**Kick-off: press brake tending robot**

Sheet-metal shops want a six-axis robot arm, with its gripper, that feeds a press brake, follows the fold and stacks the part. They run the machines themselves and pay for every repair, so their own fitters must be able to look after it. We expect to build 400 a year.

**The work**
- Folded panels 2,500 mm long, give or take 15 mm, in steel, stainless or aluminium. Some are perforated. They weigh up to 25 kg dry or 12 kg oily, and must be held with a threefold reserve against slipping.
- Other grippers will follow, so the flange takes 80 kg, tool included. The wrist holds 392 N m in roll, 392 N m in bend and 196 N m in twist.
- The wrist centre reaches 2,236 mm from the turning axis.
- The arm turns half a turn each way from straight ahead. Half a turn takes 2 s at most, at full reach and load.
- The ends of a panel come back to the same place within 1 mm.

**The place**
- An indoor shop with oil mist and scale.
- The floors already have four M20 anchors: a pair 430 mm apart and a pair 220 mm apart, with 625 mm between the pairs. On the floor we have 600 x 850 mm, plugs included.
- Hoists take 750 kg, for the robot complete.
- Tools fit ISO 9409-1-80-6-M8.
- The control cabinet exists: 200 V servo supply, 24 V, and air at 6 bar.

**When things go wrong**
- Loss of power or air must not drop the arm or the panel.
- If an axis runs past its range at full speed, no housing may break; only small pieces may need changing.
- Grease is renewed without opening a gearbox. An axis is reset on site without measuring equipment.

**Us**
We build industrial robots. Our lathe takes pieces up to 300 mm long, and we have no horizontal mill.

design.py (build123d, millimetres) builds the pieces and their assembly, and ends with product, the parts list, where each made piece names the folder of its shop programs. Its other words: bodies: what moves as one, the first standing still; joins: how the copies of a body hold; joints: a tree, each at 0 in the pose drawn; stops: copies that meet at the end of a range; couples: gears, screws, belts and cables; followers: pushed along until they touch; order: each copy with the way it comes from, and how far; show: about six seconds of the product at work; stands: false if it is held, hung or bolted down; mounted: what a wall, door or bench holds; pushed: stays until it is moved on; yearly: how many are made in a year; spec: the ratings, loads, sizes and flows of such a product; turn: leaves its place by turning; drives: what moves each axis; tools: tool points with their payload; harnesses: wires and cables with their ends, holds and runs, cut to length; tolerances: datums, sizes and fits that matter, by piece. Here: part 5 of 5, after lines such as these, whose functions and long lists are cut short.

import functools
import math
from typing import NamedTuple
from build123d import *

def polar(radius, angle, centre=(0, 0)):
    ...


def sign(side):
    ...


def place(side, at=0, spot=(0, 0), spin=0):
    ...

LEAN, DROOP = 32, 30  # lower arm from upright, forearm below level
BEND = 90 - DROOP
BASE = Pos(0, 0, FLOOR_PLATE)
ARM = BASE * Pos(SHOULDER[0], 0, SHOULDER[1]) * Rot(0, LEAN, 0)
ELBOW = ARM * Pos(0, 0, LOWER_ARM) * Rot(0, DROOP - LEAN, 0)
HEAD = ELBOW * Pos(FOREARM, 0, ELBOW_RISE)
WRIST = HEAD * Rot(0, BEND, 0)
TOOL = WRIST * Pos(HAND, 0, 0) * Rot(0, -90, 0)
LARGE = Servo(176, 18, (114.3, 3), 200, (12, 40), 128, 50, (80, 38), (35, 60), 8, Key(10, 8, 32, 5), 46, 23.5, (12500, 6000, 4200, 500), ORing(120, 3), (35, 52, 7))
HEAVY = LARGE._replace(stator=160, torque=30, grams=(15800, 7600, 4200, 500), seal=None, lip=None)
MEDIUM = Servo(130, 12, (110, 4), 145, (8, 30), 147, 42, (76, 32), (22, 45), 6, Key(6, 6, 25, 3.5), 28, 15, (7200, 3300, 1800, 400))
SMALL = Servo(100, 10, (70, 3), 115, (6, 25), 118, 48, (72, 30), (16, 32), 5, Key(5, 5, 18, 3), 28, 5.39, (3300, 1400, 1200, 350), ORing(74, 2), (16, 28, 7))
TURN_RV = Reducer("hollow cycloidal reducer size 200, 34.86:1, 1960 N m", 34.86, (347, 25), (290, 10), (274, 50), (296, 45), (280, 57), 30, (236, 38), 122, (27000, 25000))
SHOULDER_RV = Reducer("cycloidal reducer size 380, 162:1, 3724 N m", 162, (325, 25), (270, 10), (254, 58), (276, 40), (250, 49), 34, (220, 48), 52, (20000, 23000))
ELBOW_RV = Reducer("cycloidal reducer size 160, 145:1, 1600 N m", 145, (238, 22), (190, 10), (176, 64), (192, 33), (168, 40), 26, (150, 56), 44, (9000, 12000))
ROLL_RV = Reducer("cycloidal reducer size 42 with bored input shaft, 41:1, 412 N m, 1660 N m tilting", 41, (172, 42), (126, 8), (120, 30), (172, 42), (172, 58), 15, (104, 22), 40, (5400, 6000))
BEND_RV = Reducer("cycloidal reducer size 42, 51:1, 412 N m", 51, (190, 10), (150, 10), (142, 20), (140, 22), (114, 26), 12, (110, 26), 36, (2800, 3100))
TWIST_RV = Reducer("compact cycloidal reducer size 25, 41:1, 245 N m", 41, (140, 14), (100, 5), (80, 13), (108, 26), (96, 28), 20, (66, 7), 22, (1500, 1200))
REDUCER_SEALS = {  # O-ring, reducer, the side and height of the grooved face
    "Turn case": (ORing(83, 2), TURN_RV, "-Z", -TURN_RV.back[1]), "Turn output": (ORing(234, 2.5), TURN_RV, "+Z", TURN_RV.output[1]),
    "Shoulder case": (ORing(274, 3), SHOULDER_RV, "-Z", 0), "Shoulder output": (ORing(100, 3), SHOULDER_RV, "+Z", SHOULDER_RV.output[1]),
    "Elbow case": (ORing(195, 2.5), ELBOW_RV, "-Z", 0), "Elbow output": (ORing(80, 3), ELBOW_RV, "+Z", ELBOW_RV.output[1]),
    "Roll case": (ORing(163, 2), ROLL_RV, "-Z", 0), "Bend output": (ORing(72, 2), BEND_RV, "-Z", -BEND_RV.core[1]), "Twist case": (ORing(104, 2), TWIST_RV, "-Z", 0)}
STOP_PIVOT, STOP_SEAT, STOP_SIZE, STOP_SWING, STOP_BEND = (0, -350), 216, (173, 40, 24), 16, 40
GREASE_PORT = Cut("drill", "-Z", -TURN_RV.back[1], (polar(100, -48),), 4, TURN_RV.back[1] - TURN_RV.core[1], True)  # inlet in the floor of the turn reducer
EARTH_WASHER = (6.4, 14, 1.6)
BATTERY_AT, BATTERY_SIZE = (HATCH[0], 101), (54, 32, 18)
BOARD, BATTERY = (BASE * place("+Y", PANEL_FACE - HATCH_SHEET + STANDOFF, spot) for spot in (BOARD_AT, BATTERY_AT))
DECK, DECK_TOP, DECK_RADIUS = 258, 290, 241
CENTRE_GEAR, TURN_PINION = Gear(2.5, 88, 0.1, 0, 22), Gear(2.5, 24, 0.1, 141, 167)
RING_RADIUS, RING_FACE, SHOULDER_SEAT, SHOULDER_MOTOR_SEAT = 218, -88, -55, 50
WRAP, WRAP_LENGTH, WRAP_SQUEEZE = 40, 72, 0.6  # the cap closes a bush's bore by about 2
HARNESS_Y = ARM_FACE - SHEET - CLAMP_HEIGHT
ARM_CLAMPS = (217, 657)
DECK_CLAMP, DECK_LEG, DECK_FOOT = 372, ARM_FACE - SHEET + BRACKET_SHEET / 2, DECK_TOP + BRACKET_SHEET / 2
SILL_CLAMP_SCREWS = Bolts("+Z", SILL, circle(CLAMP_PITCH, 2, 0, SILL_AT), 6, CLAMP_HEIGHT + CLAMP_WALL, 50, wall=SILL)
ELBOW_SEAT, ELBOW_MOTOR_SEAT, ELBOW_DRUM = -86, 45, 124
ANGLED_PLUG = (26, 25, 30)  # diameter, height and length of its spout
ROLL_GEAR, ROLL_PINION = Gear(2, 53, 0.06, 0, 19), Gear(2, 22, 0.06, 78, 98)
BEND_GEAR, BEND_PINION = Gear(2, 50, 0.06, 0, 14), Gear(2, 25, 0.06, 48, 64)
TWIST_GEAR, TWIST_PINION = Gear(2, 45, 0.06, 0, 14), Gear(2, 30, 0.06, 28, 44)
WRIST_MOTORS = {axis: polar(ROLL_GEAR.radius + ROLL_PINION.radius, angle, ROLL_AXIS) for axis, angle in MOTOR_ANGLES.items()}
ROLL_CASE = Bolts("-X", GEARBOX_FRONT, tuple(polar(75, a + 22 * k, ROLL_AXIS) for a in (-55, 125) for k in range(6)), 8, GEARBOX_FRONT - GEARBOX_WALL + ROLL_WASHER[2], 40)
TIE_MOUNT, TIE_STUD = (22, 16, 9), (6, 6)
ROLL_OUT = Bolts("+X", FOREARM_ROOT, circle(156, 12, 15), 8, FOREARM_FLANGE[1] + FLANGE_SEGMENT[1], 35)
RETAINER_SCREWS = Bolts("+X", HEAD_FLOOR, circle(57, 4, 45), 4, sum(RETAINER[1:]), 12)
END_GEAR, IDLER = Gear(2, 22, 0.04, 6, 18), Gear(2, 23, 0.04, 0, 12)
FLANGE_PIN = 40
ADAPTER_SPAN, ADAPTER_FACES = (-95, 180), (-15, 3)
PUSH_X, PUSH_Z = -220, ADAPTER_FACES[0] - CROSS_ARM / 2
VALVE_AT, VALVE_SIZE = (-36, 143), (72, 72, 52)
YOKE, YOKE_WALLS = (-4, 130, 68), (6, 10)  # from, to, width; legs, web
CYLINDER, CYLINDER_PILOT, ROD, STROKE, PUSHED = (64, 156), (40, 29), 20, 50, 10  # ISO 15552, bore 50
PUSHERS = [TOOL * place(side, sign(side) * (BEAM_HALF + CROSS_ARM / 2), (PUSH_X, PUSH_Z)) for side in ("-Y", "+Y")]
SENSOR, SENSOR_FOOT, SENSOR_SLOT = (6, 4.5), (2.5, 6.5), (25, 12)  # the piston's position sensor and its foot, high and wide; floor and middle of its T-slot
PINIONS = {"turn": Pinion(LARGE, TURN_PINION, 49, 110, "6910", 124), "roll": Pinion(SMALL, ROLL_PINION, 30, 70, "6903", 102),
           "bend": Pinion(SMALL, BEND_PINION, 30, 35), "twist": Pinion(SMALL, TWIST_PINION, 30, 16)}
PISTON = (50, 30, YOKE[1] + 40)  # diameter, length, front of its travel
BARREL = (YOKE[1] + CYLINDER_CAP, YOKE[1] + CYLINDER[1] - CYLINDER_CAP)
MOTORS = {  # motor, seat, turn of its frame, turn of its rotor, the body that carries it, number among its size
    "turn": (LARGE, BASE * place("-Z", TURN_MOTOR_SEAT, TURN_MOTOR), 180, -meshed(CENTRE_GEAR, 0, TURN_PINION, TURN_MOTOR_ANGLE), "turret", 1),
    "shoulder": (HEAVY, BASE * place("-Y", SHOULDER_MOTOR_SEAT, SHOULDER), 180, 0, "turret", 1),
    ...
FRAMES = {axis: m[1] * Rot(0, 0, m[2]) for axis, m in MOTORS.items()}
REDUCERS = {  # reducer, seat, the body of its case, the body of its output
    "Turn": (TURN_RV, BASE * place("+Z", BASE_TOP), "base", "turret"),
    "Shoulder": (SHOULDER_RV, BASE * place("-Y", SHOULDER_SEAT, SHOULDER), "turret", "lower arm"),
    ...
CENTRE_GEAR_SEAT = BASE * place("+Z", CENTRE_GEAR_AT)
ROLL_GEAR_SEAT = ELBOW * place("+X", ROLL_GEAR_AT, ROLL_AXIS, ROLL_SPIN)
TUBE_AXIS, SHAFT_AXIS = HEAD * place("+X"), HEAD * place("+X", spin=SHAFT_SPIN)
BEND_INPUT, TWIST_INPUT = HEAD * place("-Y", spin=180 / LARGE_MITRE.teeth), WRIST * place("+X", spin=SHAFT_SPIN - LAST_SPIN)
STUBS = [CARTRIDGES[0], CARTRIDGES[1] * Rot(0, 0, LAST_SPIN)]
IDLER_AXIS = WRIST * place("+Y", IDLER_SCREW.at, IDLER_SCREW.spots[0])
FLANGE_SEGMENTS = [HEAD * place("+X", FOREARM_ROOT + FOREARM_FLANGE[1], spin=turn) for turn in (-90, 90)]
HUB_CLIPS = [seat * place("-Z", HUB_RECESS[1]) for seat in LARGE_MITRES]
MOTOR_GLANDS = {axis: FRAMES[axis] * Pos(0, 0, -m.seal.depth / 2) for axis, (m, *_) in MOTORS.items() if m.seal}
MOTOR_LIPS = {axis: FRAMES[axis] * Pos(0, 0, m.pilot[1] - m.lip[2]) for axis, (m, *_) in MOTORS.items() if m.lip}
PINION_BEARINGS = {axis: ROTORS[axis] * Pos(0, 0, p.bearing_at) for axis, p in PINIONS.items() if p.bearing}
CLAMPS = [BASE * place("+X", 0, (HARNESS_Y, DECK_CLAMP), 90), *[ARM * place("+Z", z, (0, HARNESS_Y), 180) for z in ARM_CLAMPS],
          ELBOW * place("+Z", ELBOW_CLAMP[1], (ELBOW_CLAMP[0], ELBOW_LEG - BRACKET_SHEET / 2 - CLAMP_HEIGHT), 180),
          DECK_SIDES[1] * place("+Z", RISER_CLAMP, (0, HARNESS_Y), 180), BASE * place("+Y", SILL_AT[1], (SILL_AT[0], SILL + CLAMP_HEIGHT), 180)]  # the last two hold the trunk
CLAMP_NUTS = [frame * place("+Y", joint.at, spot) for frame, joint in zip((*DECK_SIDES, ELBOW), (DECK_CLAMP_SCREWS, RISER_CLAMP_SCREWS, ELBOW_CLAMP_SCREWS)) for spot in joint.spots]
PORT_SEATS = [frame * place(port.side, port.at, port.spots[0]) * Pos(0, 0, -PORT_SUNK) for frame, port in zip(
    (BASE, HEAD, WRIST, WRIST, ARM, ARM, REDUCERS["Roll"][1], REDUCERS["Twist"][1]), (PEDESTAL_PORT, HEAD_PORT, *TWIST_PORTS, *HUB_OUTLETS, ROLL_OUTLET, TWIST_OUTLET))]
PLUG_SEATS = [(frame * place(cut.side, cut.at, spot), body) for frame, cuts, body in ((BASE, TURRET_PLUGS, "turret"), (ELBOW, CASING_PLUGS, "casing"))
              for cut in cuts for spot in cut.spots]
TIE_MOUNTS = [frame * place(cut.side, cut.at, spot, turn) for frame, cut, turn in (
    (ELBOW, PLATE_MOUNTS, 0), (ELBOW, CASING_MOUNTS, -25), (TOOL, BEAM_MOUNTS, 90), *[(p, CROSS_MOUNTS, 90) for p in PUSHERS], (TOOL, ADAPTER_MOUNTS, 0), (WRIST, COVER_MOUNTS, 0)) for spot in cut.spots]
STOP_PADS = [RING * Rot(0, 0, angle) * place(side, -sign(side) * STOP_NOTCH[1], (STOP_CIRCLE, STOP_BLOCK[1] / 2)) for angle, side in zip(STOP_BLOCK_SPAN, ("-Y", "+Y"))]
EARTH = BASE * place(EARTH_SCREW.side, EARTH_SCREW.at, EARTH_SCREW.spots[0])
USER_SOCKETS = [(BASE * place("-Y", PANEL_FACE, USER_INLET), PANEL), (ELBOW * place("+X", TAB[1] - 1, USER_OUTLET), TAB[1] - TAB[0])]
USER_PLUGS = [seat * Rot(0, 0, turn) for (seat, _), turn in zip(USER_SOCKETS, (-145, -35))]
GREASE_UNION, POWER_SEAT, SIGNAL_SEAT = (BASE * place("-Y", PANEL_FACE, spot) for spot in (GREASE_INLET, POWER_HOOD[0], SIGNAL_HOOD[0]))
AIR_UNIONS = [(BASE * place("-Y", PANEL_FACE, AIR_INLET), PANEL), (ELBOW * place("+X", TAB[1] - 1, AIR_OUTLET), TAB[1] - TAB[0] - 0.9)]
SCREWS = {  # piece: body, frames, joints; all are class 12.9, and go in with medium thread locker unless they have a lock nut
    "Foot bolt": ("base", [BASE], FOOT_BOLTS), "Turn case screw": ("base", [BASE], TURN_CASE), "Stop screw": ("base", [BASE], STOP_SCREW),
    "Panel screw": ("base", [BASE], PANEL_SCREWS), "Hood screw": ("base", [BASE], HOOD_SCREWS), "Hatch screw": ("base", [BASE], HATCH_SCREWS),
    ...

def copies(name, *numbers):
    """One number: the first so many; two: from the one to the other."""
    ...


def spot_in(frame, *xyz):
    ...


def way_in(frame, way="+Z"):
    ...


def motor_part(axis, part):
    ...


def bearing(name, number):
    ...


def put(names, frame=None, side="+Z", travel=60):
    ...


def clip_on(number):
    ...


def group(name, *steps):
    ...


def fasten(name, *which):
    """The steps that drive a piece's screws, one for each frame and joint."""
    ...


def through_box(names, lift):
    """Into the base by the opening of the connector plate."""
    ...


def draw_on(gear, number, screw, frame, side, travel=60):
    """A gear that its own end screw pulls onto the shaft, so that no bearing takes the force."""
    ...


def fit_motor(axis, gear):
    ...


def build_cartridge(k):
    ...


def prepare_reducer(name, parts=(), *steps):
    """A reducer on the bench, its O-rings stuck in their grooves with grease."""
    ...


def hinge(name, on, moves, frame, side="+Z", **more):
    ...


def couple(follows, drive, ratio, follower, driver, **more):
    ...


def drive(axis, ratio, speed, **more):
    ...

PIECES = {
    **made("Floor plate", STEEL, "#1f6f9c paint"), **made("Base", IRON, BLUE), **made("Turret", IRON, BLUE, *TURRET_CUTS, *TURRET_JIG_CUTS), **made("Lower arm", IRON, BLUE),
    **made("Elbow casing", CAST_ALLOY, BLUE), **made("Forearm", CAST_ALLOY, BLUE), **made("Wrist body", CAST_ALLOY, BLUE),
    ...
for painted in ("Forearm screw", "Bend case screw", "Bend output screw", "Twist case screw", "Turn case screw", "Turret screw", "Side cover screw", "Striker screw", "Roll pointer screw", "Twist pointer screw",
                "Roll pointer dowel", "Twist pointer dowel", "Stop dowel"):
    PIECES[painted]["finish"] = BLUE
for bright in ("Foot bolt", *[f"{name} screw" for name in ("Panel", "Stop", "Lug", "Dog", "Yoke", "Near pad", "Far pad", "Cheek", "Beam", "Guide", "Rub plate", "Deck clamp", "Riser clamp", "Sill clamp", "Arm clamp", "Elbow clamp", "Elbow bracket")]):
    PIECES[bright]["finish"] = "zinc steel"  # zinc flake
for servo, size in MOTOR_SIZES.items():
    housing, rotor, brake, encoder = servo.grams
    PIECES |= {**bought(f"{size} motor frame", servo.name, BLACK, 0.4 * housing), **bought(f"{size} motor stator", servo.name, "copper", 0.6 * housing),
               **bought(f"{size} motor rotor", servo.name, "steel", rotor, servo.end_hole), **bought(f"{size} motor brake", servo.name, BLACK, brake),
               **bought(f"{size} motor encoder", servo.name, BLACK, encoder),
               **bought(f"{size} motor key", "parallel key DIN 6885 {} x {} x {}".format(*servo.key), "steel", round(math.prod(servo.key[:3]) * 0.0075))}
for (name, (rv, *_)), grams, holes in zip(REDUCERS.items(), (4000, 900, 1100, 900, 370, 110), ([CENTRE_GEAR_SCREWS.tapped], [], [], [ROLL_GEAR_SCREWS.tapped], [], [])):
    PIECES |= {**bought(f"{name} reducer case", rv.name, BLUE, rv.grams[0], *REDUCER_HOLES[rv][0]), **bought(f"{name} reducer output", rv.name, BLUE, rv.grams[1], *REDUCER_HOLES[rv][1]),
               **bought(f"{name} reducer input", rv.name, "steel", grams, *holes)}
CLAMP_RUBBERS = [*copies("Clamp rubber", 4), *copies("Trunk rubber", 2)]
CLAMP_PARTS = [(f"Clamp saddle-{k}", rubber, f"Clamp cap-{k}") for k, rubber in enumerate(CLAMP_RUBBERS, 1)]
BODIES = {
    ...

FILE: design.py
    "lower arm": ["Lower arm-1", "Lower rub plate-1", "Upper rub plate-1", *copies("Guide post", 2), "Guide liner-1", "Guide-1", "Harness rail-1", *CLAMP_PARTS[1], *CLAMP_PARTS[2],
                  *copies("Socket plug", 5, 6)],
    "casing": ["Elbow casing-1", "Motor plate-1", "Elbow seal-1", "Elbow bracket-1", "Elbow striker-1", "Elbow buffer-1", "Roll pointer-1", "Roll pinion bearing outer-1", *copies("Clamp nut", 5, 6),
               *copies("Roll case washer", len(ROLL_CASE.spots)), *copies("Roll pointer dowel", 2),
               *copies("Dowel", 2), "User socket-2", "Socket nut-2", "User plug-2", "Air union-2", "Union nut-2", *copies("Tie mount", 2), *CLAMP_PARTS[3]],
    "forearm": ["Forearm-1", "End cap-1", "Tube bearing outer-1", "Tube shim-1", "Roll seal-1", "Bearing cartridge-1", "Cartridge shim-1", "Bearing spacer-1", *copies("Small bearing outer", 3, 4),
                "Cheek bearing inner-1", "Bore clip-1", "Socket plug-2", "Socket plug-7", "Square plug-1", "Bearing retainer-1", "Forearm dowel-1", *copies("Flange segment", 2)],
    "wrist": ["Wrist body-1", "Side cover-1", "Bend cover-1", "Cheek bearing outer-1", "Bearing cartridge-2", "Cartridge shim-2", "Bearing spacer-2", *copies("Small bearing outer", 5, 6),
              "Idler stud-1", "Idler washer-1", "Small bearing inner-7", "Bore clip-2", *copies("Wrist plug", 2), *copies("Socket plug", 3, 4), "Twist pointer-1", "Tie mount-14",
              *copies("Twist pointer dowel", 2)],
    "hand": ["Tool flange-1", "Flange dowel-1", "Socket plug-8", "Adapter plate-1", "Beam-1", "Valve box-1", *copies("Tie mount", 3, 13),
             *[c for part in ("Cheek plate", "Cross arm", "Cylinder yoke", "Guide bush", "Bush clip", "Pin bush", "Cylinder", "Piston sensor") for c in copies(part, 2)]],
    **{name: [f"{part}-{k}" for part in ("Piston rod", "Pad", "Pad pin", "Pad backing", "Pad rubber")] for k, name in enumerate(("near pad", "far pad"), 1)},
    "turn input": ["Turn reducer input-1", "Centre gear-1"],
    "roll input": ["Roll reducer input-1", "Roll gear-1", "Tube bearing outer-2"],
    "bend input": ["Bend reducer input-1", "Large mitre gear-2", "Hub clip-2"],
    "bend tube": ["Drive tube-1", "Large mitre gear-1", "Bend gear-1", "Steady bush-1", *copies("Steady O-ring", 2), *copies("Tube bearing inner", 2), *copies("Small bearing outer", 2),
                  "Tube clip-1", "Hub clip-1", "Bore clip-3"],
    "twist input": ["Twist reducer input-1", "Small mitre gear-4", "Shaft clip-4"],
    "last shaft": ["Stub shaft-2", "Small mitre gear-3", "End gear-2", *copies("Small bearing inner", 5, 6), "Shaft clip-3", "Gear washer-3"],
    "idler": ["Idler-1", "Small bearing outer-7"],
    "cross shaft": ["Stub shaft-1", "Small mitre gear-2", "End gear-1", *copies("Small bearing inner", 3, 4), "Shaft clip-2", "Gear washer-2"],
    "twist shaft": ["Drive shaft-1", "Small mitre gear-1", "Twist gear-1", *copies("Snap ring", 3), *copies("Small bearing inner", 2), "Shaft clip-1", "Shaft clip-5", "Gear washer-1"]}
for axis, (*_, carrier, _) in MOTORS.items():
    BODIES[carrier] += [motor_part(axis, part) for part in ("frame", "stator", "brake", "encoder")]
    BODIES[f"{axis} rotor"] = [motor_part(axis, "rotor"), motor_part(axis, "key"), f"{axis.title()} {'pinion' if axis in PINIONS else 'reducer input'}-1"]
for name, (_, _, case, output) in REDUCERS.items():
    BODIES[case].append(f"{name} reducer case-1")
    BODIES[output].append(f"{name} reducer output-1")
for name, (carrier, *_) in SCREWS.items():
    BODIES[carrier] += [copy for step in fasten(name) for copy in step["put"]]
for name in REDUCER_SEALS:
    BODIES[REDUCERS[name.split()[0]][2 if name.endswith("case") else 3]].append(f"{name} O-ring-1")
for axis in MOTOR_GLANDS:
    BODIES[MOTORS[axis][4]] += [motor_part(axis, "O-ring"), motor_part(axis, "seal")]
for axis in PINION_BEARINGS:
    BODIES[f"{axis} rotor"].append(f"{axis.title()} pinion bearing inner-1")
for number, (_, carrier) in enumerate(PLUG_SEATS, 1):
    BODIES[carrier].append(f"Grease plug-{number}")

PRESSED = [  # the bearings and the splined gears' pilots on the ground drive tube and shaft are light fits, set in retaining compound
    *[(dowel, holder) for dowel in copies("Stop dowel", 3) for holder in ("Turret-1", "Stop block-1")],
    ("Tube liner-1", "Cable tube-1"), ("Tube seal-1", "Turret-1"), ("Shoulder seal-1", "Turret-1"), ("Elbow seal-1", "Elbow casing-1"),
    ("Roll seal-1", "Roll reducer output-1"), ("Forearm dowel-1", "Roll reducer output-1"), *[(motor_part(axis, "seal"), motor_part(axis, "frame")) for axis in MOTOR_LIPS],
    *[(f"{axis.title()} pinion bearing inner-1", f"{axis.title()} pinion-1") for axis in PINION_BEARINGS],
    ("End cap-1", "Forearm-1"), ("Dowel-1", "Elbow casing-1"), ("Dowel-2", "Elbow casing-1"), ("Flange dowel-1", "Tool flange-1"), *[(s, "Hatch-1") for s in copies("Standoff", 6)],
    ("Large mitre gear-1", "Drive tube-1"), ("Bend gear-1", "Drive tube-1"), ("Large mitre gear-2", "Bend reducer input-1"),
    ("Small mitre gear-1", "Drive shaft-1"), ("Twist gear-1", "Drive shaft-1"), ("Small mitre gear-4", "Twist reducer input-1"),
    ("Tube bearing outer-1", "Forearm-1"), ("Small bearing outer-1", "Large mitre gear-1"), ("Small bearing outer-2", "Bend gear-1"),
    ("Cheek bearing inner-1", "Bearing cartridge-1"), ("Cheek bearing outer-1", "Wrist body-1"), ("Small bearing outer-7", "Idler-1"),
    *[pair for k in (1, 2) for pair in (
        (f"Foot pin-{k}", "Floor plate-1"), (f"Roll pointer dowel-{k}", "Roll reducer case-1"), (f"Twist pointer dowel-{k}", "Wrist body-1"),
        (f"Tube bearing inner-{k}", "Drive tube-1"), (f"Small bearing inner-{k}", "Drive shaft-1"), (f"Guide bush-{k}", f"Cross arm-{k}"),
        (f"Small mitre gear-{k + 1}", f"Stub shaft-{k}"), (f"End gear-{k}", f"Stub shaft-{k}"), (f"Pad pin-{k}", f"Pad-{k}"), (f"Pin bush-{k}", f"Cross arm-{k}"),
        (f"Steady O-ring-{k}", "Steady bush-1"), (f"Steady O-ring-{k}", "Drive tube-1"), *[(f"Small bearing inner-{2 * k + n}", f"Stub shaft-{k}") for n in (1, 2)])]]
CLIPPED = [*zip(copies("Shaft clip", 5), ["Drive shaft-1", *copies("Stub shaft", 2), "Twist reducer input-1", "Drive shaft-1"]),
           *zip(copies("Bore clip", 3), [*copies("Bearing cartridge", 2), "Large mitre gear-1"]), *zip(copies("Bush clip", 2), copies("Guide bush", 2)),
           ("Tube clip-1", "Drive tube-1"), *zip(copies("Hub clip", 2), ["Drive tube-1", "Bend reducer input-1"]), *[(ring, "Drive shaft-1") for ring in copies("Snap ring", 3)]]
GLUED = [*zip(copies("Pad rubber", 2), copies("Pad backing", 2)), *[(pad, "Stop block-1") for pad in copies("Stop pad", 2)]]

# The motor plate, the forearm's flange, the side cover and both cartridges are bedded on liquid gasket, and all ball bearings have contact seals.
# Nothing is pressed through balls or teeth: mitre gears and the bend gear go on at 100 deg C, and the forearm's head is warmed to 70 to take its bearing.
# Each pair of mitre gears is shimmed to 0.05 of backlash.
# Last, each chamber is filled with grease by its inlet, its outlet plug out; gasket and grease are no pieces
ORDER = [
    put("Floor plate-1"), put("Base-1", BASE), put(copies("Foot washer", 8), BASE), *fasten("Foot bolt"), put(copies("Foot pin", 2), BASE),
    *[through_box([name], [-40, 0, 0]) for name in ("Earth washer-1", "Earth screw-1")],
    put("Swing stop-1", BASE), put("Stop bush-1", BASE), *fasten("Stop screw"), *fasten("Lug screw"),
    group("cable tube", put("Cable tube-1"), put("Tube liner-1", BASE, travel=200)),
    prepare_reducer("Turn", ["input"], put("@cable tube", BASE, "-Z", 200), *fasten("Cable tube screw"), put("Centre gear-1", BASE), *fasten("Centre gear screw")),
    put("@turn reducer", BASE, travel=120), *fasten("Turn case screw"),
    group("turret", put("Turret-1"), put("Tube seal-1", BASE, "-Z", 80), put("Striker-1", BASE, "-Z"), *fasten("Turn striker screw"), put(copies("Stop dowel", 3), BASE, "-Y")),
    put("@turret", BASE, travel=120), *fasten("Turret screw"),
    *[put(f"Grease plug-{k}", PLUG_SEATS[k - 1][0]) for k in range(1, 5)], put("Socket plug-1", PORT_SEATS[0], travel=20),
    *fit_motor("turn", "Turn pinion-1"), *fasten("Large motor screw", 0),
    prepare_reducer("Shoulder"), put("@shoulder reducer", BASE, "-Y", 120), *fasten("Shoulder case screw"),
    put("Stop block-1", BASE, "-Y"), *fasten("Stop block screw"), *[put(f"Stop pad-{k}", seat) for k, seat in enumerate(STOP_PADS, 1)],
    put("Shoulder seal-1", BASE, "+Y"), *fit_motor("shoulder", "Shoulder reducer input-1"), *fasten("Large motor screw", 1),
    put("Lower arm-1", ARM, "-Y"), *fasten("Shoulder hub screw"), put(copies("Socket plug", 5, 6), ARM, "-Y", 120),
    prepare_reducer("Elbow"), prepare_reducer("Roll", ["input"], put("Roll seal-1", ELBOW, "+X"), put("Socket plug-7", PORT_SEATS[6], travel=20)),
    group("casing", put("Elbow casing-1"), put("Elbow striker-1", ELBOW, "-Y"), *fasten("Striker screw"), put("@elbow reducer", ELBOW, "-Y", 100), *fasten("Elbow case screw"), put("Elbow seal-1", ELBOW, "+Y"),
          put("@roll reducer", ELBOW, "+X", 80), put(copies("Roll case washer", len(ROLL_CASE.spots)), ELBOW, "-X", 110), *fasten("Roll case screw"),
          put("Roll gear-1", ELBOW, "-X", 100), *fasten("Roll gear screw"),
          put(copies("Dowel", 2), ELBOW, "-X"), *[put(f"Grease plug-{k}", PLUG_SEATS[k - 1][0]) for k in range(5, 9)],
          put("User socket-2", ELBOW, "+X"), put("Socket nut-2", ELBOW, "-X"), put("Air union-2", ELBOW, "+X"), put("Union nut-2", ELBOW, "-X")),
    put("@casing", ELBOW, "+Y"), *fasten("Elbow hub screw"), *fit_motor("elbow", "Elbow reducer input-1"), *fasten("Elbow motor screw"),
    group("steady", put("Steady bush-1"), put("Steady O-ring-1", HEAD, "-X"), put("Steady O-ring-2", HEAD, "+X")),
    group("inner shaft", put("Drive shaft-1"), put("Snap ring-2", HEAD, "+X", 460), put("@steady", HEAD, "-X", 480), put("Snap ring-1", HEAD, "-X", 460),
          put("Snap ring-3", HEAD, "+X"), put(bearing("Small", 1), HEAD, "+X")),
    group("tube", put("Drive tube-1"), put("Tube clip-1", HEAD, "+X"), put(bearing("Tube", 1), HEAD, "+X")),
    *build_cartridge(1), *build_cartridge(2),
    prepare_reducer("Bend", ["input"], put("Large mitre gear-2", BEND_INPUT, "-Z"), put("Hub clip-2", HUB_CLIPS[1])),
    prepare_reducer("Twist", ["input"], put("Small mitre gear-4", TWIST_INPUT, "-Z"), clip_on(4)),
    group("idler", put("Idler-1"), put(bearing("Small", 7), IDLER_AXIS), put("Idler stud-1", IDLER_AXIS, "-Z")),
    group("forearm", put("Forearm-1"), *fasten("Boss screw"), put("Tube shim-1", HEAD, "+X", 140), put("@tube", HEAD, "+X", 980), put("Bearing retainer-1", HEAD, "+X", 120),
          put(copies("Retainer screw", len(RETAINER_SCREWS.spots)), HEAD, "+X", 120), put("Large mitre gear-1", HEAD, "+X", 120), put("Hub clip-1", HEAD, "+X", 100),
          put("@inner shaft", HEAD, "+X", 980), put("Bore clip-3", HEAD, "+X", 100), put("Small mitre gear-1", HEAD, "+X", 100), put("Shaft clip-1", HEAD, "+X", 100),
          put("End cap-1", HEAD, "+X"), put("Wrist body-1", WRIST, "+X", 200),
          put("@bend reducer", HEAD, "-Y", 80), *fasten("Bend output screw"), put("Bend cover-1", HEAD, "-Y"), *fasten("Bend case screw"), put("Square plug-1", HEAD, "-Y"),
          put("@cartridge 1", HEAD, "+Y"), *fasten("Cross cartridge screw"), put(bearing("Cheek", 1), HEAD, "+Y"),
          put("@cartridge 2", HEAD, "+Y"), *fasten("Last cartridge screw"),
          *[step for k, screw in enumerate(("Cross gear screw", "Last gear screw"), 1) for step in draw_on(f"End gear-{k}", k + 1, screw, HEAD, "+Y")],
          put("@idler", HEAD, "+Y"), put("Idler washer-1", HEAD, "+Y"), *fasten("Idler screw"), put("Side cover-1", HEAD, "+Y"), *fasten("Side cover screw"), put(copies("Wrist plug", 2), HEAD, "+Y"),
          put("@twist reducer", WRIST, "+X"), *fasten("Twist case screw"), put("Tool flange-1", WRIST, "+X"), *fasten("Flange screw"), put("Flange dowel-1", WRIST, "+X"),
          put(copies("Twist pointer dowel", 2), WRIST, "-Y"), put("Twist pointer-1", WRIST, "-Y"), *fasten("Twist pointer screw"), *[put(f"Socket plug-{k}", PORT_SEATS[k - 1], travel=20) for k in (2, 3, 4, 8)]),
    put("Forearm dowel-1", HEAD, "+X"), put("@forearm", HEAD, "+X", 200), *[put(f"Flange segment-{k}", seat, "+Y", 100) for k, seat in enumerate(FLANGE_SEGMENTS, 1)],
    *[{"put": [f"Forearm screw-{k}" for k, (y, _) in enumerate(ROLL_OUT.spots, 1) if y * sign(side) > 0],
       "path": [[200 * v for v in way_in(HEAD, "+X")], [400 * v for v in way_in(HEAD, side)]]} for side in ("+Y", "-Y")],
    put(copies("Roll pointer dowel", 2), ELBOW), put("Roll pointer-1", ELBOW), *fasten("Roll pointer screw"),
    put(bearing("Tube", 2), ELBOW, "-X", 100),
    put("Bend gear-1", ELBOW, "-X", 100),
    put(bearing("Small", 2), ELBOW, "-X", 100),
    put("Shaft clip-5", ELBOW, "-X", 100), *draw_on("Twist gear-1", 1, "Twist gear screw", ELBOW, "-X", 100),
    put("Motor plate-1", ELBOW, "-X", 14), *fasten("Motor plate screw"), put("Elbow buffer-1", ELBOW, "-X", 20),
    *[step for axis in WRIST_MOTORS for step in fit_motor(axis, f"{axis.title()} pinion-1")], *fasten("Wrist motor screw"),
    put(copies("Dog", 2), BASE, "-Y"), *fasten("Dog screw"), put(["Deck bracket-1", "Riser bracket-1"], BASE), *fasten("Deck bracket screw"),
    put(["Lower rub plate-1", "Upper rub plate-1", "Harness rail-1"], ARM, "-Y"), *fasten("Rub plate screw"), *fasten("Rail screw"),
    put("Elbow bracket-1", ELBOW, "-Y"), *fasten("Elbow bracket screw"), put(copies("Tie mount", 2), ELBOW, "+Y"),
    *[step for layer in zip(*CLAMP_PARTS) for step in (through_box([layer[-1]], [0, 0, 30]), *[put(part, clamp, "+Y") for part, clamp in zip(layer[:-1], CLAMPS)])],
    through_box(copies("Sill clamp screw", 2), [0, 0, SILL_CLAMP_SCREWS.length + 25]), *[step for name in ("Deck", "Riser", "Arm", "Elbow") for step in fasten(f"{name} clamp screw")],
    *[put(f"Clamp nut-{k}", seat, travel=14) for k, seat in enumerate(CLAMP_NUTS, 1)],
    put(copies("Guide post", 2), ARM, "-Y"), put("Guide liner-1", ARM, "-Y"), put("Guide-1", ARM, "-Y"), *fasten("Guide screw"),
    group("connector plate", put("Connector plate-1"),
          *[step for part, nut in (("User socket-1", "Socket nut-1"), ("Air union-1", "Union nut-1"), ("Grease union-1", "Union nut-3")) for step in (put(part, BASE, "-Y"), put(nut, BASE, "+Y"))],
          put(["Power housing-1", "Power insert-1"], BASE, "-Y"), put(["Connector housing-1", "Contact insert-1"], BASE, "-Y"), *fasten("Hood screw")),
    group("hatch", put("Hatch-1"), put(copies("Standoff", 6), BASE, "-Y"),
          put("Battery board-1", BASE, "+Y"), *fasten("Board screw"), put("Battery-1", BASE, "+Y"), *fasten("Battery screw")),
    put("@connector plate", BASE, "-Y"), *fasten("Panel screw"), put("@hatch", BASE, "-Y"), *fasten("Hatch screw"),
    put("Adapter plate-1", TOOL, "-Z"), *fasten("Tool screw"), put("Valve box-1", TOOL, "+Y", 100), *fasten("Valve screw"), put("Tie mount-13", TOOL), put("Tie mount-14", WRIST, "+Y"),
    *[group(f"cylinder {k}", put(f"Cylinder yoke-{k}"), put([f"Cylinder-{k}", f"Piston rod-{k}", f"Piston sensor-{k}"], pusher, travel=220), *fasten("Cylinder screw", k - 1))
      for k, pusher in enumerate(PUSHERS, 1)],
    *[group(f"pad {k}", put(f"Pad-{k}"), put(f"Pad backing-{k}", PUSHERS[k - 1], "-Z"), *fasten(screw)) for k, screw in enumerate(("Near pad screw", "Far pad screw"), 1)],
    group("beam", put("Beam-1"), *[put(f"Cross arm-{k}", pusher) for k, pusher in enumerate(PUSHERS, 1)], put(copies("Tie mount", 3, 10), TOOL, "+X"),
          *[step for k, pusher in enumerate(PUSHERS, 1) for step in (
              put(f"Guide bush-{k}", pusher, travel=80), put(f"Bush clip-{k}", pusher, "-Z"), put(f"Pin bush-{k}", pusher, "-Z"), put(f"@cylinder {k}", pusher, travel=120),
              put(f"@pad {k}", pusher, "-Z"), put(f"Pad pin-{k}", pusher, "-Z", 90), put(f"Pad rubber-{k}", pusher, "-Z"), put(f"Tie mount-{10 + k}", pusher))], *fasten("Yoke screw")),
    put("@beam", TOOL, "-Z"), put("Cheek plate-1", TOOL, "-X"), put("Cheek plate-2", TOOL, "+X"), *fasten("Cheek screw"), *fasten("Beam screw"),
    *[put(f"User plug-{k}", seat, travel=20) for k, seat in enumerate(USER_PLUGS, 1)]]


def terminal(on, by, frame, at, out, **more):
    return {"on": on, "by": by, "at": spot_in(frame, *at), "out": way_in(frame, out), **more}


def hold(frame, at, along, **more):
    return {"at": spot_in(frame, *at), "along": way_in(frame, along), **more}


def tied(number, bundle):
    return hold(TIE_MOUNTS[number - 1], (0, 0, TIE_MOUNT[2] + bundle / 2), "+Y", tie=f"Tie mount-{number}")


def led(frame, *points):
    return [spot_in(frame, *p) for p in points]


def run(cover, *via):
    return {"via": list(via), "cover": cover}


def hose(start, finish):
    return {"kind": "blue PU hose 6x4", "d": HOSE, "from": start, "to": finish}


# The controller stands in a cabinet of its own and is left out; its two cables, the cell's user cable and the air line plug into the connector plate.
#   200 V three-phase, from six servo amplifiers, U V W PE to each motor. Currents at rated and at peak torque, and the cores of each phase, each on a 40 A contact of its own:
#     power connector: shoulder 37.5 and 92 A, 3 x 4 mm2; turn 29.4 and 61 A, 2 x 4 mm2; elbow 18.8 and 44 A, 2 x 2.5 mm2
#     second connector: roll, bend and twist 6.7 and 17 A, 1.5 mm2
#   earth: power connector to its own screw in the base; the breaker and the fuses of all rails are in the cabinet
#   24 V brakes, 1 A each, from the controller's brake outputs: second connector, a pair to each motor; with no current they hold
#   5 V encoders, 0.15 A each, and their serial data: second connector, a screened cable to each motor
#   3.6 V back-up, under 1 mA, from the battery through the battery board: a pair to each encoder
#   24 V user supply and signals, 2 A at most: user socket on the base, 23 wires to that on the elbow. Pins 1 to 7 go on to the valve box:
#     24 V, 0 V, two coils, the pressure switch, and the two piston sensors, which tell that the far pad is at its datum and that the near one has stopped on a part
#   air, 6 bar: union on the base, union on the elbow, valve, both ends of both cylinders
#   The emergency stops, the gate and the pendant's enabling switch open the cabinet's contactors, which takes both 200 V and 24 V off the motors.
# Each clamp's bush grips the bare wires; the boots end on the bushes' collars. Over shoulder and elbow the wires lie untaped in the wide boot, so that each bends by itself.
# The trunk is clamped with the arm straight ahead, in the middle of the turn, so it twists 180 degrees each way. Between its two clamps its wires lie loose for 1,070:
# half a coil in the base, the lined tube and the gaiter's arch. The 430 near the axis alone would take 420 a metre, which cables of 4.1 bear.
HOSE, SPIRAL, BOOT, GAITER, BRAID = 6, "blue spiral", "grey sleeve 44", "grey sleeve 60", "braid"
CLAMP_NAMES, BOOT_END = ("deck", "arm foot", "arm head", "elbow", "riser", "base"), WRAP_LENGTH / 2 + 2
MOTOR_WIRES = {  # connector, plug, cores a phase, their mm2, that of the earth
    HEAVY: ("power", "M40 12", 3, 4, 6), LARGE: ("power", "M40 9", 2, 4, 6), MEDIUM: ("power", "M23 9", 2, 2.5, 4), SMALL: ("signal", "M23 6", 1, 1.5, 1.5)}
ARM_HARNESS = {
    "name": "Arm", "after": "Trunk rubber-1",
    "ends": {
        **{name: terminal(housing, f"heavy-duty {pins}", seat, (0, 0, -14), "-Z", drawn=insert, amps=40, keyed="size", fitted_in_place=True)
           for name, housing, insert, seat, pins in (("signal", "Connector housing-1", "Contact insert-1", SIGNAL_SEAT, 48), ("power", "Power housing-1", "Power insert-1", POWER_SEAT, 25))},
        **{name: terminal(wall, "M23 24", USER_SOCKETS[k - 1][0], (0, 0, -26), "-Z", drawn=f"User socket-{k}", fitted_in_place=True)
           for k, name, wall in ((1, "user in", "Connector plate-1"), (2, "user out", "Elbow casing-1"))},
        **{name: terminal(f"Air union-{k}", "fitting", AIR_UNIONS[k - 1][0], (0, 0, -26), "-Z") for k, name in ((1, "air in"), (2, "air out"))},
        "earth": terminal("Earth screw-1", "ring M6", EARTH, (0, 0, EARTH_WASHER[2]), "+X", row=way_in(EARTH)),
        "board": {"board": "Battery board-1", "ref": "J3"}},
    "holds": {
        **{name: hold(clamp, (0, 0, 0), "+Z", by=rubber) for name, clamp, rubber in zip(CLAMP_NAMES, CLAMPS, CLAMP_RUBBERS)},
        **{f"{name} {side[0]}": hold(clamp, (0, 0, sign(side) * BOOT_END), "+Z") for name, clamp in zip(CLAMP_NAMES, CLAMPS) for side in ("-Z", "+Z") if (name, side) != ("base", "+Z")},
        "turn fork": hold(BASE, (-110, 320, 440), "+Z"), "shoulder fork": hold(BASE, (190, 255, 325), "+X"), "gaiter": hold(BASE, (0, 0, 345), "+Z"),
        "crown": hold(ELBOW, (125, -85, 345), (0.25, 1, 0.3)), "far side": tied(1, 16)},
    "runs": [
        *[[f"{name} -", BOOT_END, name, BOOT_END, f"{name} +"] for name in CLAMP_NAMES[:-1]],
        *[run(BRAID, name, length, "base -") for name, length in (("signal", 185), ("power", 185), ("user in", 225), ("board", 205))], ["air in", 200, "base -"], ["earth", 195, "base -"],
        ["base -", BOOT_END, "base", 560, *led(BASE, (30, -130, 60), (78, -50, 40), (50, 18, 50), (4, 4, 110), (0, 0, 180)), "gaiter"],
        run(GAITER, "gaiter", 550, *led(BASE, (0, 0, 490), (0, 130, 610), (0, 250, 535)), "riser +"),
        run(BRAID, "riser -", 235, *led(BASE, (-10, 280, 360), (-70, 320, 360)), "turn fork"), run(BRAID, "riser -", 230, *led(BASE, (50, 262, 345)), "shoulder fork"),
        run(BRAID, "turn fork", 125, "turn motor"), run(BRAID, "turn fork", 300, "turn encoder"),
        run(BRAID, "shoulder fork", 190, "shoulder motor"), run(BRAID, "shoulder fork", 200, "shoulder encoder"),
        run(BOOT, "riser -", 850, *led(BASE, (-45, 268, 345), *[(*polar(-HARNESS_Y + 8, angle), DECK_CLAMP - dip) for angle, dip in ((125, 20), (150, 5), (180, 0), (210, 0), (235, 0))]), "deck -"),
        run(BOOT, "deck +", 544, *led(BASE, (142, HARNESS_Y, 383), (230, HARNESS_Y, 418), (300, HARNESS_Y, 484)), "arm foot -"),
        run(BOOT, "arm foot +", ARM_CLAMPS[1] - ARM_CLAMPS[0] - 2 * BOOT_END + 1, "arm head -"),
        run(BOOT, "arm head +", 361, *led(ELBOW, (0, HARNESS_Y - 4, 0)), "elbow -"),
        run(BOOT, "elbow +", 247, *led(ELBOW, (64, -225, 315)), "crown"),
        run(BRAID, "crown", 128, "user out"), ["crown", 168, "air out"],
        run(BRAID, "crown", 215, *led(ELBOW, (85, -45, 362), (10, -62, 355)), "bend motor"), run(BRAID, "crown", 295, *led(ELBOW, (80, -48, 348), (-65, -68, 320)), "bend encoder"),
        run(BRAID, "crown", 385, *led(ELBOW, (100, 70, 345), (30, 175, 305)), "roll motor"), run(BRAID, "crown", 395, *led(ELBOW, (95, 60, 345), (10, 135, 320), (-75, 135, 290)), "roll encoder"),
        run(BRAID, "crown", 352, *led(ELBOW, (110, 60, 355), (100, 130, 285)), "far side"),
        run(BRAID, "far side", 260, *led(ELBOW, (80, 170, 125), (20, 245, 150)), "twist motor"), run(BRAID, "far side", 303, *led(ELBOW, (60, 160, 120), (-75, 195, 150)), "twist encoder"),
        run(BRAID, "far side", 270, *led(ELBOW, (125, 150, 105), (190, 140, 35)), "elbow motor"), run(BRAID, "far side", 260, *led(ELBOW, (110, 175, 100), (130, 235, 30)), "elbow encoder")],
    "wires": [[f"USER{k}", f"user in.{k}", f"user out.{k}", "0.5 mm2 PTFE flex white", 0.3] for k in range(1, 24)]
    + [["PE", "power.25", "earth.1", "6 mm2 PTFE flex 600 V green-yellow", 0]],
    "cables": [hose("air in", "air out")]}
CONTACTS = {"power": iter(range(1, 25)), "signal": iter(range(1, 13)), "small": iter(range(13, 49))}
for k, (axis, (servo, *_)) in enumerate(MOTORS.items()):
    (source, plug, parallel, mm2, earth), net = MOTOR_WIRES[servo], axis.upper()
    ARM_HARNESS["ends"] |= {f"{axis} motor": terminal(motor_part(axis, "frame"), plug, FRAMES[axis], servo.power_mouth, "+Y", keyed="branch length and label"),
                            f"{axis} encoder": terminal(motor_part(axis, "encoder"), "M12 8", FRAMES[axis], servo.encoder_mouth, "+Y", keyed="branch length and label")}
    cores = [(phase, mm2, colour, round(servo.amps / parallel, 1)) for phase, colour in zip("UVW", ("red", "white", "blue")) for _ in range(parallel)] + [("PE", earth, "green-yellow", 0)]
    cores = [(f"{source}.{next(CONTACTS[source])}", *core) for core in cores] + [(f"signal.{next(CONTACTS['small'])}", core, 0.5, colour, 1) for core, colour in (("BK+", "brown"), ("BK-", "black"))]
    ARM_HARNESS["wires"] += [[f"{net} {core}", contact, f"{axis} motor.{pin}", f"{size} mm2 PTFE flex 600 V {colour}", amps] for pin, (contact, core, size, colour, amps) in enumerate(cores, 1)]
    ARM_HARNESS["wires"] += [[core, f"board.{2 * k + pin}", f"{axis} encoder.{4 + pin}", f"AWG24 PTFE flex {colour}", 0.001] for pin, core, colour in ((1, "BAT", "orange"), (2, "GND", "black"))]
    cores = [("5V", "red", 0.15), ("0V", "black", 0.15), ("DATA+", "blue", 0.01), ("DATA-", "white", 0.01)]
    ARM_HARNESS["cables"].append({"kind": "4x0.14 screened twisted-pair PTFE robot cable", "d": 4.1, "from": "signal", "to": f"{axis} encoder",
                                  "cores": [[f"{net} {core}", str(next(CONTACTS["small"])), str(pin), colour, amps] for pin, (core, colour, amps) in enumerate(cores, 1)]})

GREASE_LINE = {  # fresh grease enters under the turn reducer and drives the old out by the plugs in the turret
    "name": "Grease line", "after": "Turn case screw-1",
    "ends": {"nipple": terminal("Grease union-1", "fitting", GREASE_UNION, (0, 0, -26), "-Z"),
             "reducer": terminal("Turn reducer case-1", "fitting", REDUCERS["Turn"][1], (*GREASE_PORT.spots[0], GREASE_PORT.at), "-Z")},
    "runs": [["nipple", 385, *led(BASE, (76, -230, 125), (68, -110, 100)), "reducer"]],
    "cables": [hose("nipple", "reducer") | {"kind": "black PA hose 6x4"}]}

BATTERY_LEAD = {
    "name": "Battery lead", "after": "Battery screw-1",
    "ends": {"cell": terminal("Battery-1", "lead", BATTERY, (-18, 0, BATTERY_SIZE[2]), "+Z", row=[1, 0, 0]), "board": {"board": "Battery board-1", "ref": "J1"}},
    "runs": [run("twisted", "cell", 90, "board")],
    "wires": [["CELL", "cell.1", "board.1", "AWG26 red", 0.01], ["GND", "cell.2", "board.2", "AWG26 black", 0.01]]}

VALVE = TOOL * place("+Z", ADAPTER_FACES[1], VALVE_AT)
TOOL_LINE = {
    "name": "Tool line",
    "ends": {"air": terminal("Air union-2", "fitting", AIR_UNIONS[1][0], (0, 0, 20), "+Z"),
             "plug": terminal("User socket-2", "M23 24", USER_PLUGS[1], (ANGLED_PLUG[2], 0, ANGLED_PLUG[1]), "+X", drawn="User plug-2"),
             "inlet": terminal("Valve box-1", "fitting", VALVE, (VALVE_SIZE[0] / 2, -24, 14), "+X"), "coil": terminal("Valve box-1", "mould", VALVE, (VALVE_SIZE[0] / 2, -14, 26), "+X")},
    "holds": {"casing": tied(2, 10), "wrist": tied(14, 10), "adapter": tied(13, 10)},
    "runs": [["air", 300, *led(ELBOW, (245, 90, 345), (180, 135, 260)), "casing"], ["plug", 275, *led(ELBOW, (222, 100, 315), (190, 135, 255)), "casing"],
             run(SPIRAL, "casing", 1150, *led(HEAD, (-800, 130, -150), (-655, 125, -225), (-474, 125, -260), (-332, 125, -219), (-214, 125, -133), (-112, 120, -50)), "wrist"),
             run(SPIRAL, "wrist", 860, *led(TOOL, (60, 190, 200), (50, 380, 170), (40, 440, 80), (50, 290, 45)), "adapter"),
             ["adapter", 88, "inlet"], ["adapter", 82, "coil"]],
    "cables": [hose("air", "inlet"), {"kind": "7x0.25 PTFE robot cable", "d": 4.9, "from": "plug", "to": "coil",
                                      "cores": [[f"USER{pin}", str(pin), str(pin), colour, 0.1] for pin, colour in enumerate(("brown", "blue", "white", "black", "grey", "pink", "violet"), 1)]}]}


def cylinder_lines(k, name):
    hand, first, outlets, lengths = (-1, 3, (20, 8), (620, 650, 670)) if k == 1 else (1, 7, (-8, -20), (232, 244, 225))
    ports = {"front": YOKE[1] + 14, "rear": YOKE[1] + CYLINDER[1] - 14}
    bypass = led(TOOL, (35, 235, 5), (102, 170, -22), (100, -100, -38)) if k == 1 else led(TOOL, (80, 255, 0))
    cores = [("USER1", "1", "brown"), ("USER2", "3", "blue"), (f"USER{5 + k}", "2", "black")]
    return {"name": name,
            "ends": {**{f"{port} outlet": terminal("Valve box-1", "fitting", VALVE, (x, VALVE_SIZE[1] / 2, 12), "+Y") for port, x in zip(ports, outlets)},
                     **{port: terminal(f"Cylinder-{k}", "fitting", PUSHERS[k - 1], (CYLINDER[0] / 2, 0, z), "+X") for port, z in ports.items()},
                     "socket": terminal("Valve box-1", "M8 3", VALVE, (outlets[0], VALVE_SIZE[1] / 2, 34), "+Y", keyed="label"),
                     "sensor": terminal(f"Piston sensor-{k}", "mould", PUSHERS[k - 1], (SENSOR_SLOT[0] + SENSOR[0], SENSOR_SLOT[1], BARREL[0] + 28), "+X")},
            "holds": {**{f"tie {n}": tied(first + n, 12) for n in range(4)}, "cross arm": tied(10 + k, 12)},
            "runs": [*[[end, length, *bypass, "tie 0"] for end, length in zip(("front outlet", "rear outlet", "socket"), lengths)],
                     ["tie 0", 321, "tie 1", 321, "tie 2", 321, "tie 3", 270, *led(TOOL, (100, hand * 1370, PUSH_Z), (60, hand * 1402, PUSH_Z)), "cross arm"],
                     ["cross arm", 180, "front"], ["cross arm", 300, "rear"], ["cross arm", 220, "sensor"]],
            "cables": [*[hose(f"{port} outlet", port) for port in ports],
                       {"kind": "3x0.14 sensor cable", "d": 3.5, "from": "socket", "to": "sensor", "cores": [[net, pin, pin, colour, 0.03] for net, pin, colour in cores]}]}


# The far pad runs to its end stop at 6 bar and is the datum; the near one presses the part against it at 4 bar.
PAD_FORCES = {name: round(bar / 10 * math.pi * PISTON[0] ** 2 / 4) for name, bar in (("near pad", 4), ("far pad", 6))}

product = {
    "name": "Six-axis press brake robot with beam gripper",
    "yearly": 400,
    "pieces": PIECES,
    "bodies": BODIES,
    "joins": [*[[*pair, "press"] for pair in PRESSED], *[[f"Cross arm-{k}", "Beam-1", "weld"] for k in (1, 2)],  # TIG fillets
              *[[*pair, "snap"] for pair in CLIPPED], *[[*pair, "glue"] for pair in GLUED]],

    "joints": [
        hinge("turn", "base", "turret", BASE * Pos(0, 0, DECK), range=[-90, 270]),  # +-180 from straight ahead, which is +y
        hinge("shoulder", "turret", "lower arm", ARM * Pos(0, SHOULDER_SEAT, 0), "+Y", range=[-90 - LEAN, 155 - LEAN]),
        hinge("elbow", "lower arm", "casing", ELBOW * Pos(0, ELBOW_SEAT, 0), "+Y", range=[-161 + LEAN - DROOP, 80 + LEAN - DROOP]),  # against the lower arm
        hinge("roll", "casing", "forearm", REDUCERS["Roll"][1], range=[-360, 360]),
        hinge("bend", "forearm", "wrist", HEAD, "+Y", range=[-125 - BEND, 125 - BEND]),
        hinge("twist", "wrist", "hand", REDUCERS["Twist"][1], range=[-360, 360]),
        *[hinge(name, "hand", name, pusher, "-Z", type="slide", range=[-PUSHED, STROKE - PUSHED]) for name, pusher in zip(("near pad", "far pad"), PUSHERS)],
        hinge("swing stop", "base", "swing stop", BASE * place("+Z", STOP_SEAT, STOP_PIVOT), range=[-STOP_SWING, STOP_SWING]),
        *[hinge(f"{axis} rotor", m[4], f"{axis} rotor", m[1]) for axis, m in MOTORS.items()],
        hinge("turn input", "turret", "turn input", CENTRE_GEAR_SEAT), hinge("roll input", "casing", "roll input", ROLL_GEAR_SEAT),
        hinge("bend input", "forearm", "bend input", BEND_INPUT), hinge("bend tube", "forearm", "bend tube", TUBE_AXIS),
        hinge("twist input", "wrist", "twist input", TWIST_INPUT), hinge("last shaft", "wrist", "last shaft", STUBS[1]), hinge("idler", "wrist", "idler", IDLER_AXIS),
        hinge("cross shaft", "forearm", "cross shaft", STUBS[0]), hinge("twist shaft", "forearm", "twist shaft", SHAFT_AXIS)],
    # The strikers, the elbow's buffer and the stop block catch only an overrun, 1 to 4 degrees past the controller's ranges.
    "stops": [{"joint": "swing stop", "at": at, "between": ["Swing stop-1", "Base-1"]} for at in (-STOP_SWING, STOP_SWING)]
    + [{"joint": name, "at": at, "between": [f"Piston rod-{k}", f"Cylinder-{k}"]} for k, name in enumerate(("near pad", "far pad"), 1) for at in (-PUSHED, STROKE - PUSHED)],
    "followers": [{"joint": "swing stop", "between": ["Swing stop-1", "Striker-1"], "pushed": True}],
    "couples": [  # the bend and twist rotors also follow roll, and the cross shaft also follows bend; each couple names one driver only
        couple("turn input", "turn", -TURN_RV.ratio, "Turn reducer input-1", "Turn reducer output-1", unit=True),
        couple("turn rotor", "turn input", CENTRE_GEAR.teeth / TURN_PINION.teeth, "Turn pinion-1", "Centre gear-1"),
        couple("shoulder rotor", "shoulder", -SHOULDER_RV.ratio, "Shoulder reducer input-1", "Shoulder reducer output-1", unit=True),
        couple("elbow rotor", "elbow", ELBOW_RV.ratio, "Elbow reducer input-1", "Elbow reducer case-1", unit=True),
        couple("roll input", "roll", ROLL_RV.ratio, "Roll reducer input-1", "Roll reducer output-1", unit=True),
        couple("roll rotor", "roll input", -ROLL_GEAR.teeth / ROLL_PINION.teeth, "Roll pinion-1", "Roll gear-1"),
        couple("bend input", "bend", BEND_RV.ratio, "Bend reducer input-1", "Bend reducer case-1", unit=True),
        couple("bend tube", "bend input", 1, "Large mitre gear-1", "Large mitre gear-2"),
        couple("bend rotor", "bend tube", -BEND_GEAR.teeth / BEND_PINION.teeth, "Bend pinion-1", "Bend gear-1"),
        couple("twist input", "twist", TWIST_RV.ratio, "Twist reducer input-1", "Twist reducer output-1", unit=True),
        couple("last shaft", "twist input", -1, "Small mitre gear-3", "Small mitre gear-4"),
        couple("idler", "last shaft", -END_GEAR.teeth / IDLER.teeth, "Idler-1", "End gear-2"),
        couple("cross shaft", "idler", -IDLER.teeth / END_GEAR.teeth, "End gear-1", "Idler-1"),
        couple("twist shaft", "cross shaft", 1, "Small mitre gear-1", "Small mitre gear-2"),
        couple("twist rotor", "twist shaft", -TWIST_GEAR.teeth / TWIST_PINION.teeth, "Twist pinion-1", "Twist gear-1")],
    "drives": [  # where a rating is given, the reducer sets the limit, not the motor
        drive("turn", TURN_RV.ratio * CENTRE_GEAR.teeth / TURN_PINION.teeth, 120, rated=1960, peak=4900),  # the amplifier's cap, for the sake of the swing stop
        drive("shoulder", SHOULDER_RV.ratio, 140, rated=3724, peak=9310), drive("elbow", ELBOW_RV.ratio, 160, rated=1600, peak=4000),
        drive("roll", ROLL_RV.ratio * ROLL_GEAR.teeth / ROLL_PINION.teeth, 230, rated=412, peak=1029),
        drive("bend", BEND_RV.ratio * BEND_GEAR.teeth / BEND_PINION.teeth, 230, rated=412, peak=1029, **{"with": "roll"}),
        drive("twist", TWIST_RV.ratio * TWIST_GEAR.teeth / TWIST_PINION.teeth, 350, rated=245, peak=612, **{"with": "bend"}),  # and with roll
        *[{"joint": name, "by": [f"Cylinder-{k}", f"Piston rod-{k}"], "rated": force, "peak": force, "speed": 200} for k, (name, force) in enumerate(PAD_FORCES.items(), 1)]],
    "tools": [{"on": "Tool flange-1", "at": spot_in(TOOL, 0, 0, 0), "payload_kg": 80}],
    "harnesses": [BATTERY_LEAD, GREASE_LINE, ARM_HARNESS, cylinder_lines(1, "Near hoses"), cylinder_lines(2, "Far hoses"), TOOL_LINE],
    "order": ORDER,
    "tolerances": {"together": [["Base", "Floor plate"], ["Turret", "Stop block"], ["Elbow casing", "Motor plate"], ["Wrist body", "Twist pointer"]]},  # each pair is screwed together to be reamed for its dowels
    "stands": False,
    "mounted": ["Floor plate-1"],  # by four M20 anchors, which belong to the floor
    "spec": {"grams": 580000 + 72000 + 20000, "volts": 200,
             "mates": [["Tool flange-1", f"PCD {2 * FLANGE_PIN}"]],
             "loads": [*[{"joint": joint, "newton_metres": moment} for joint, moment in (("roll", 392), ("bend", 392), ("twist", 196))],
                       *[{"on": f"Pad-{k}", "newtons": PAD_FORCES["near pad"], "way": way_in(pusher)} for k, pusher in enumerate(PUSHERS, 1)]]},
    "show": [
        {"move": {"near pad": 20, "far pad": STROKE - PUSHED}, "seconds": 0.5},
        {"move": {"shoulder": -6, "elbow": -4, "bend": -22}, "seconds": 1},
        {"move": {"shoulder": -32, "elbow": 14, "bend": 18}, "seconds": 1},
        {"move": {"turn": 60, "roll": 20, "twist": 45}, "seconds": 1.2},
        {"move": {"turn": 100, "shoulder": -4, "elbow": 22, "roll": 0, "bend": -18, "twist": 10}, "seconds": 1.3},
        {"move": {"near pad": -10, "far pad": -10}, "seconds": 0.5},
        {"move": {"turn": 0, "shoulder": 0, "elbow": 0, "bend": 0, "twist": 0, "near pad": 0, "far pad": 0}, "seconds": 1.8}]}
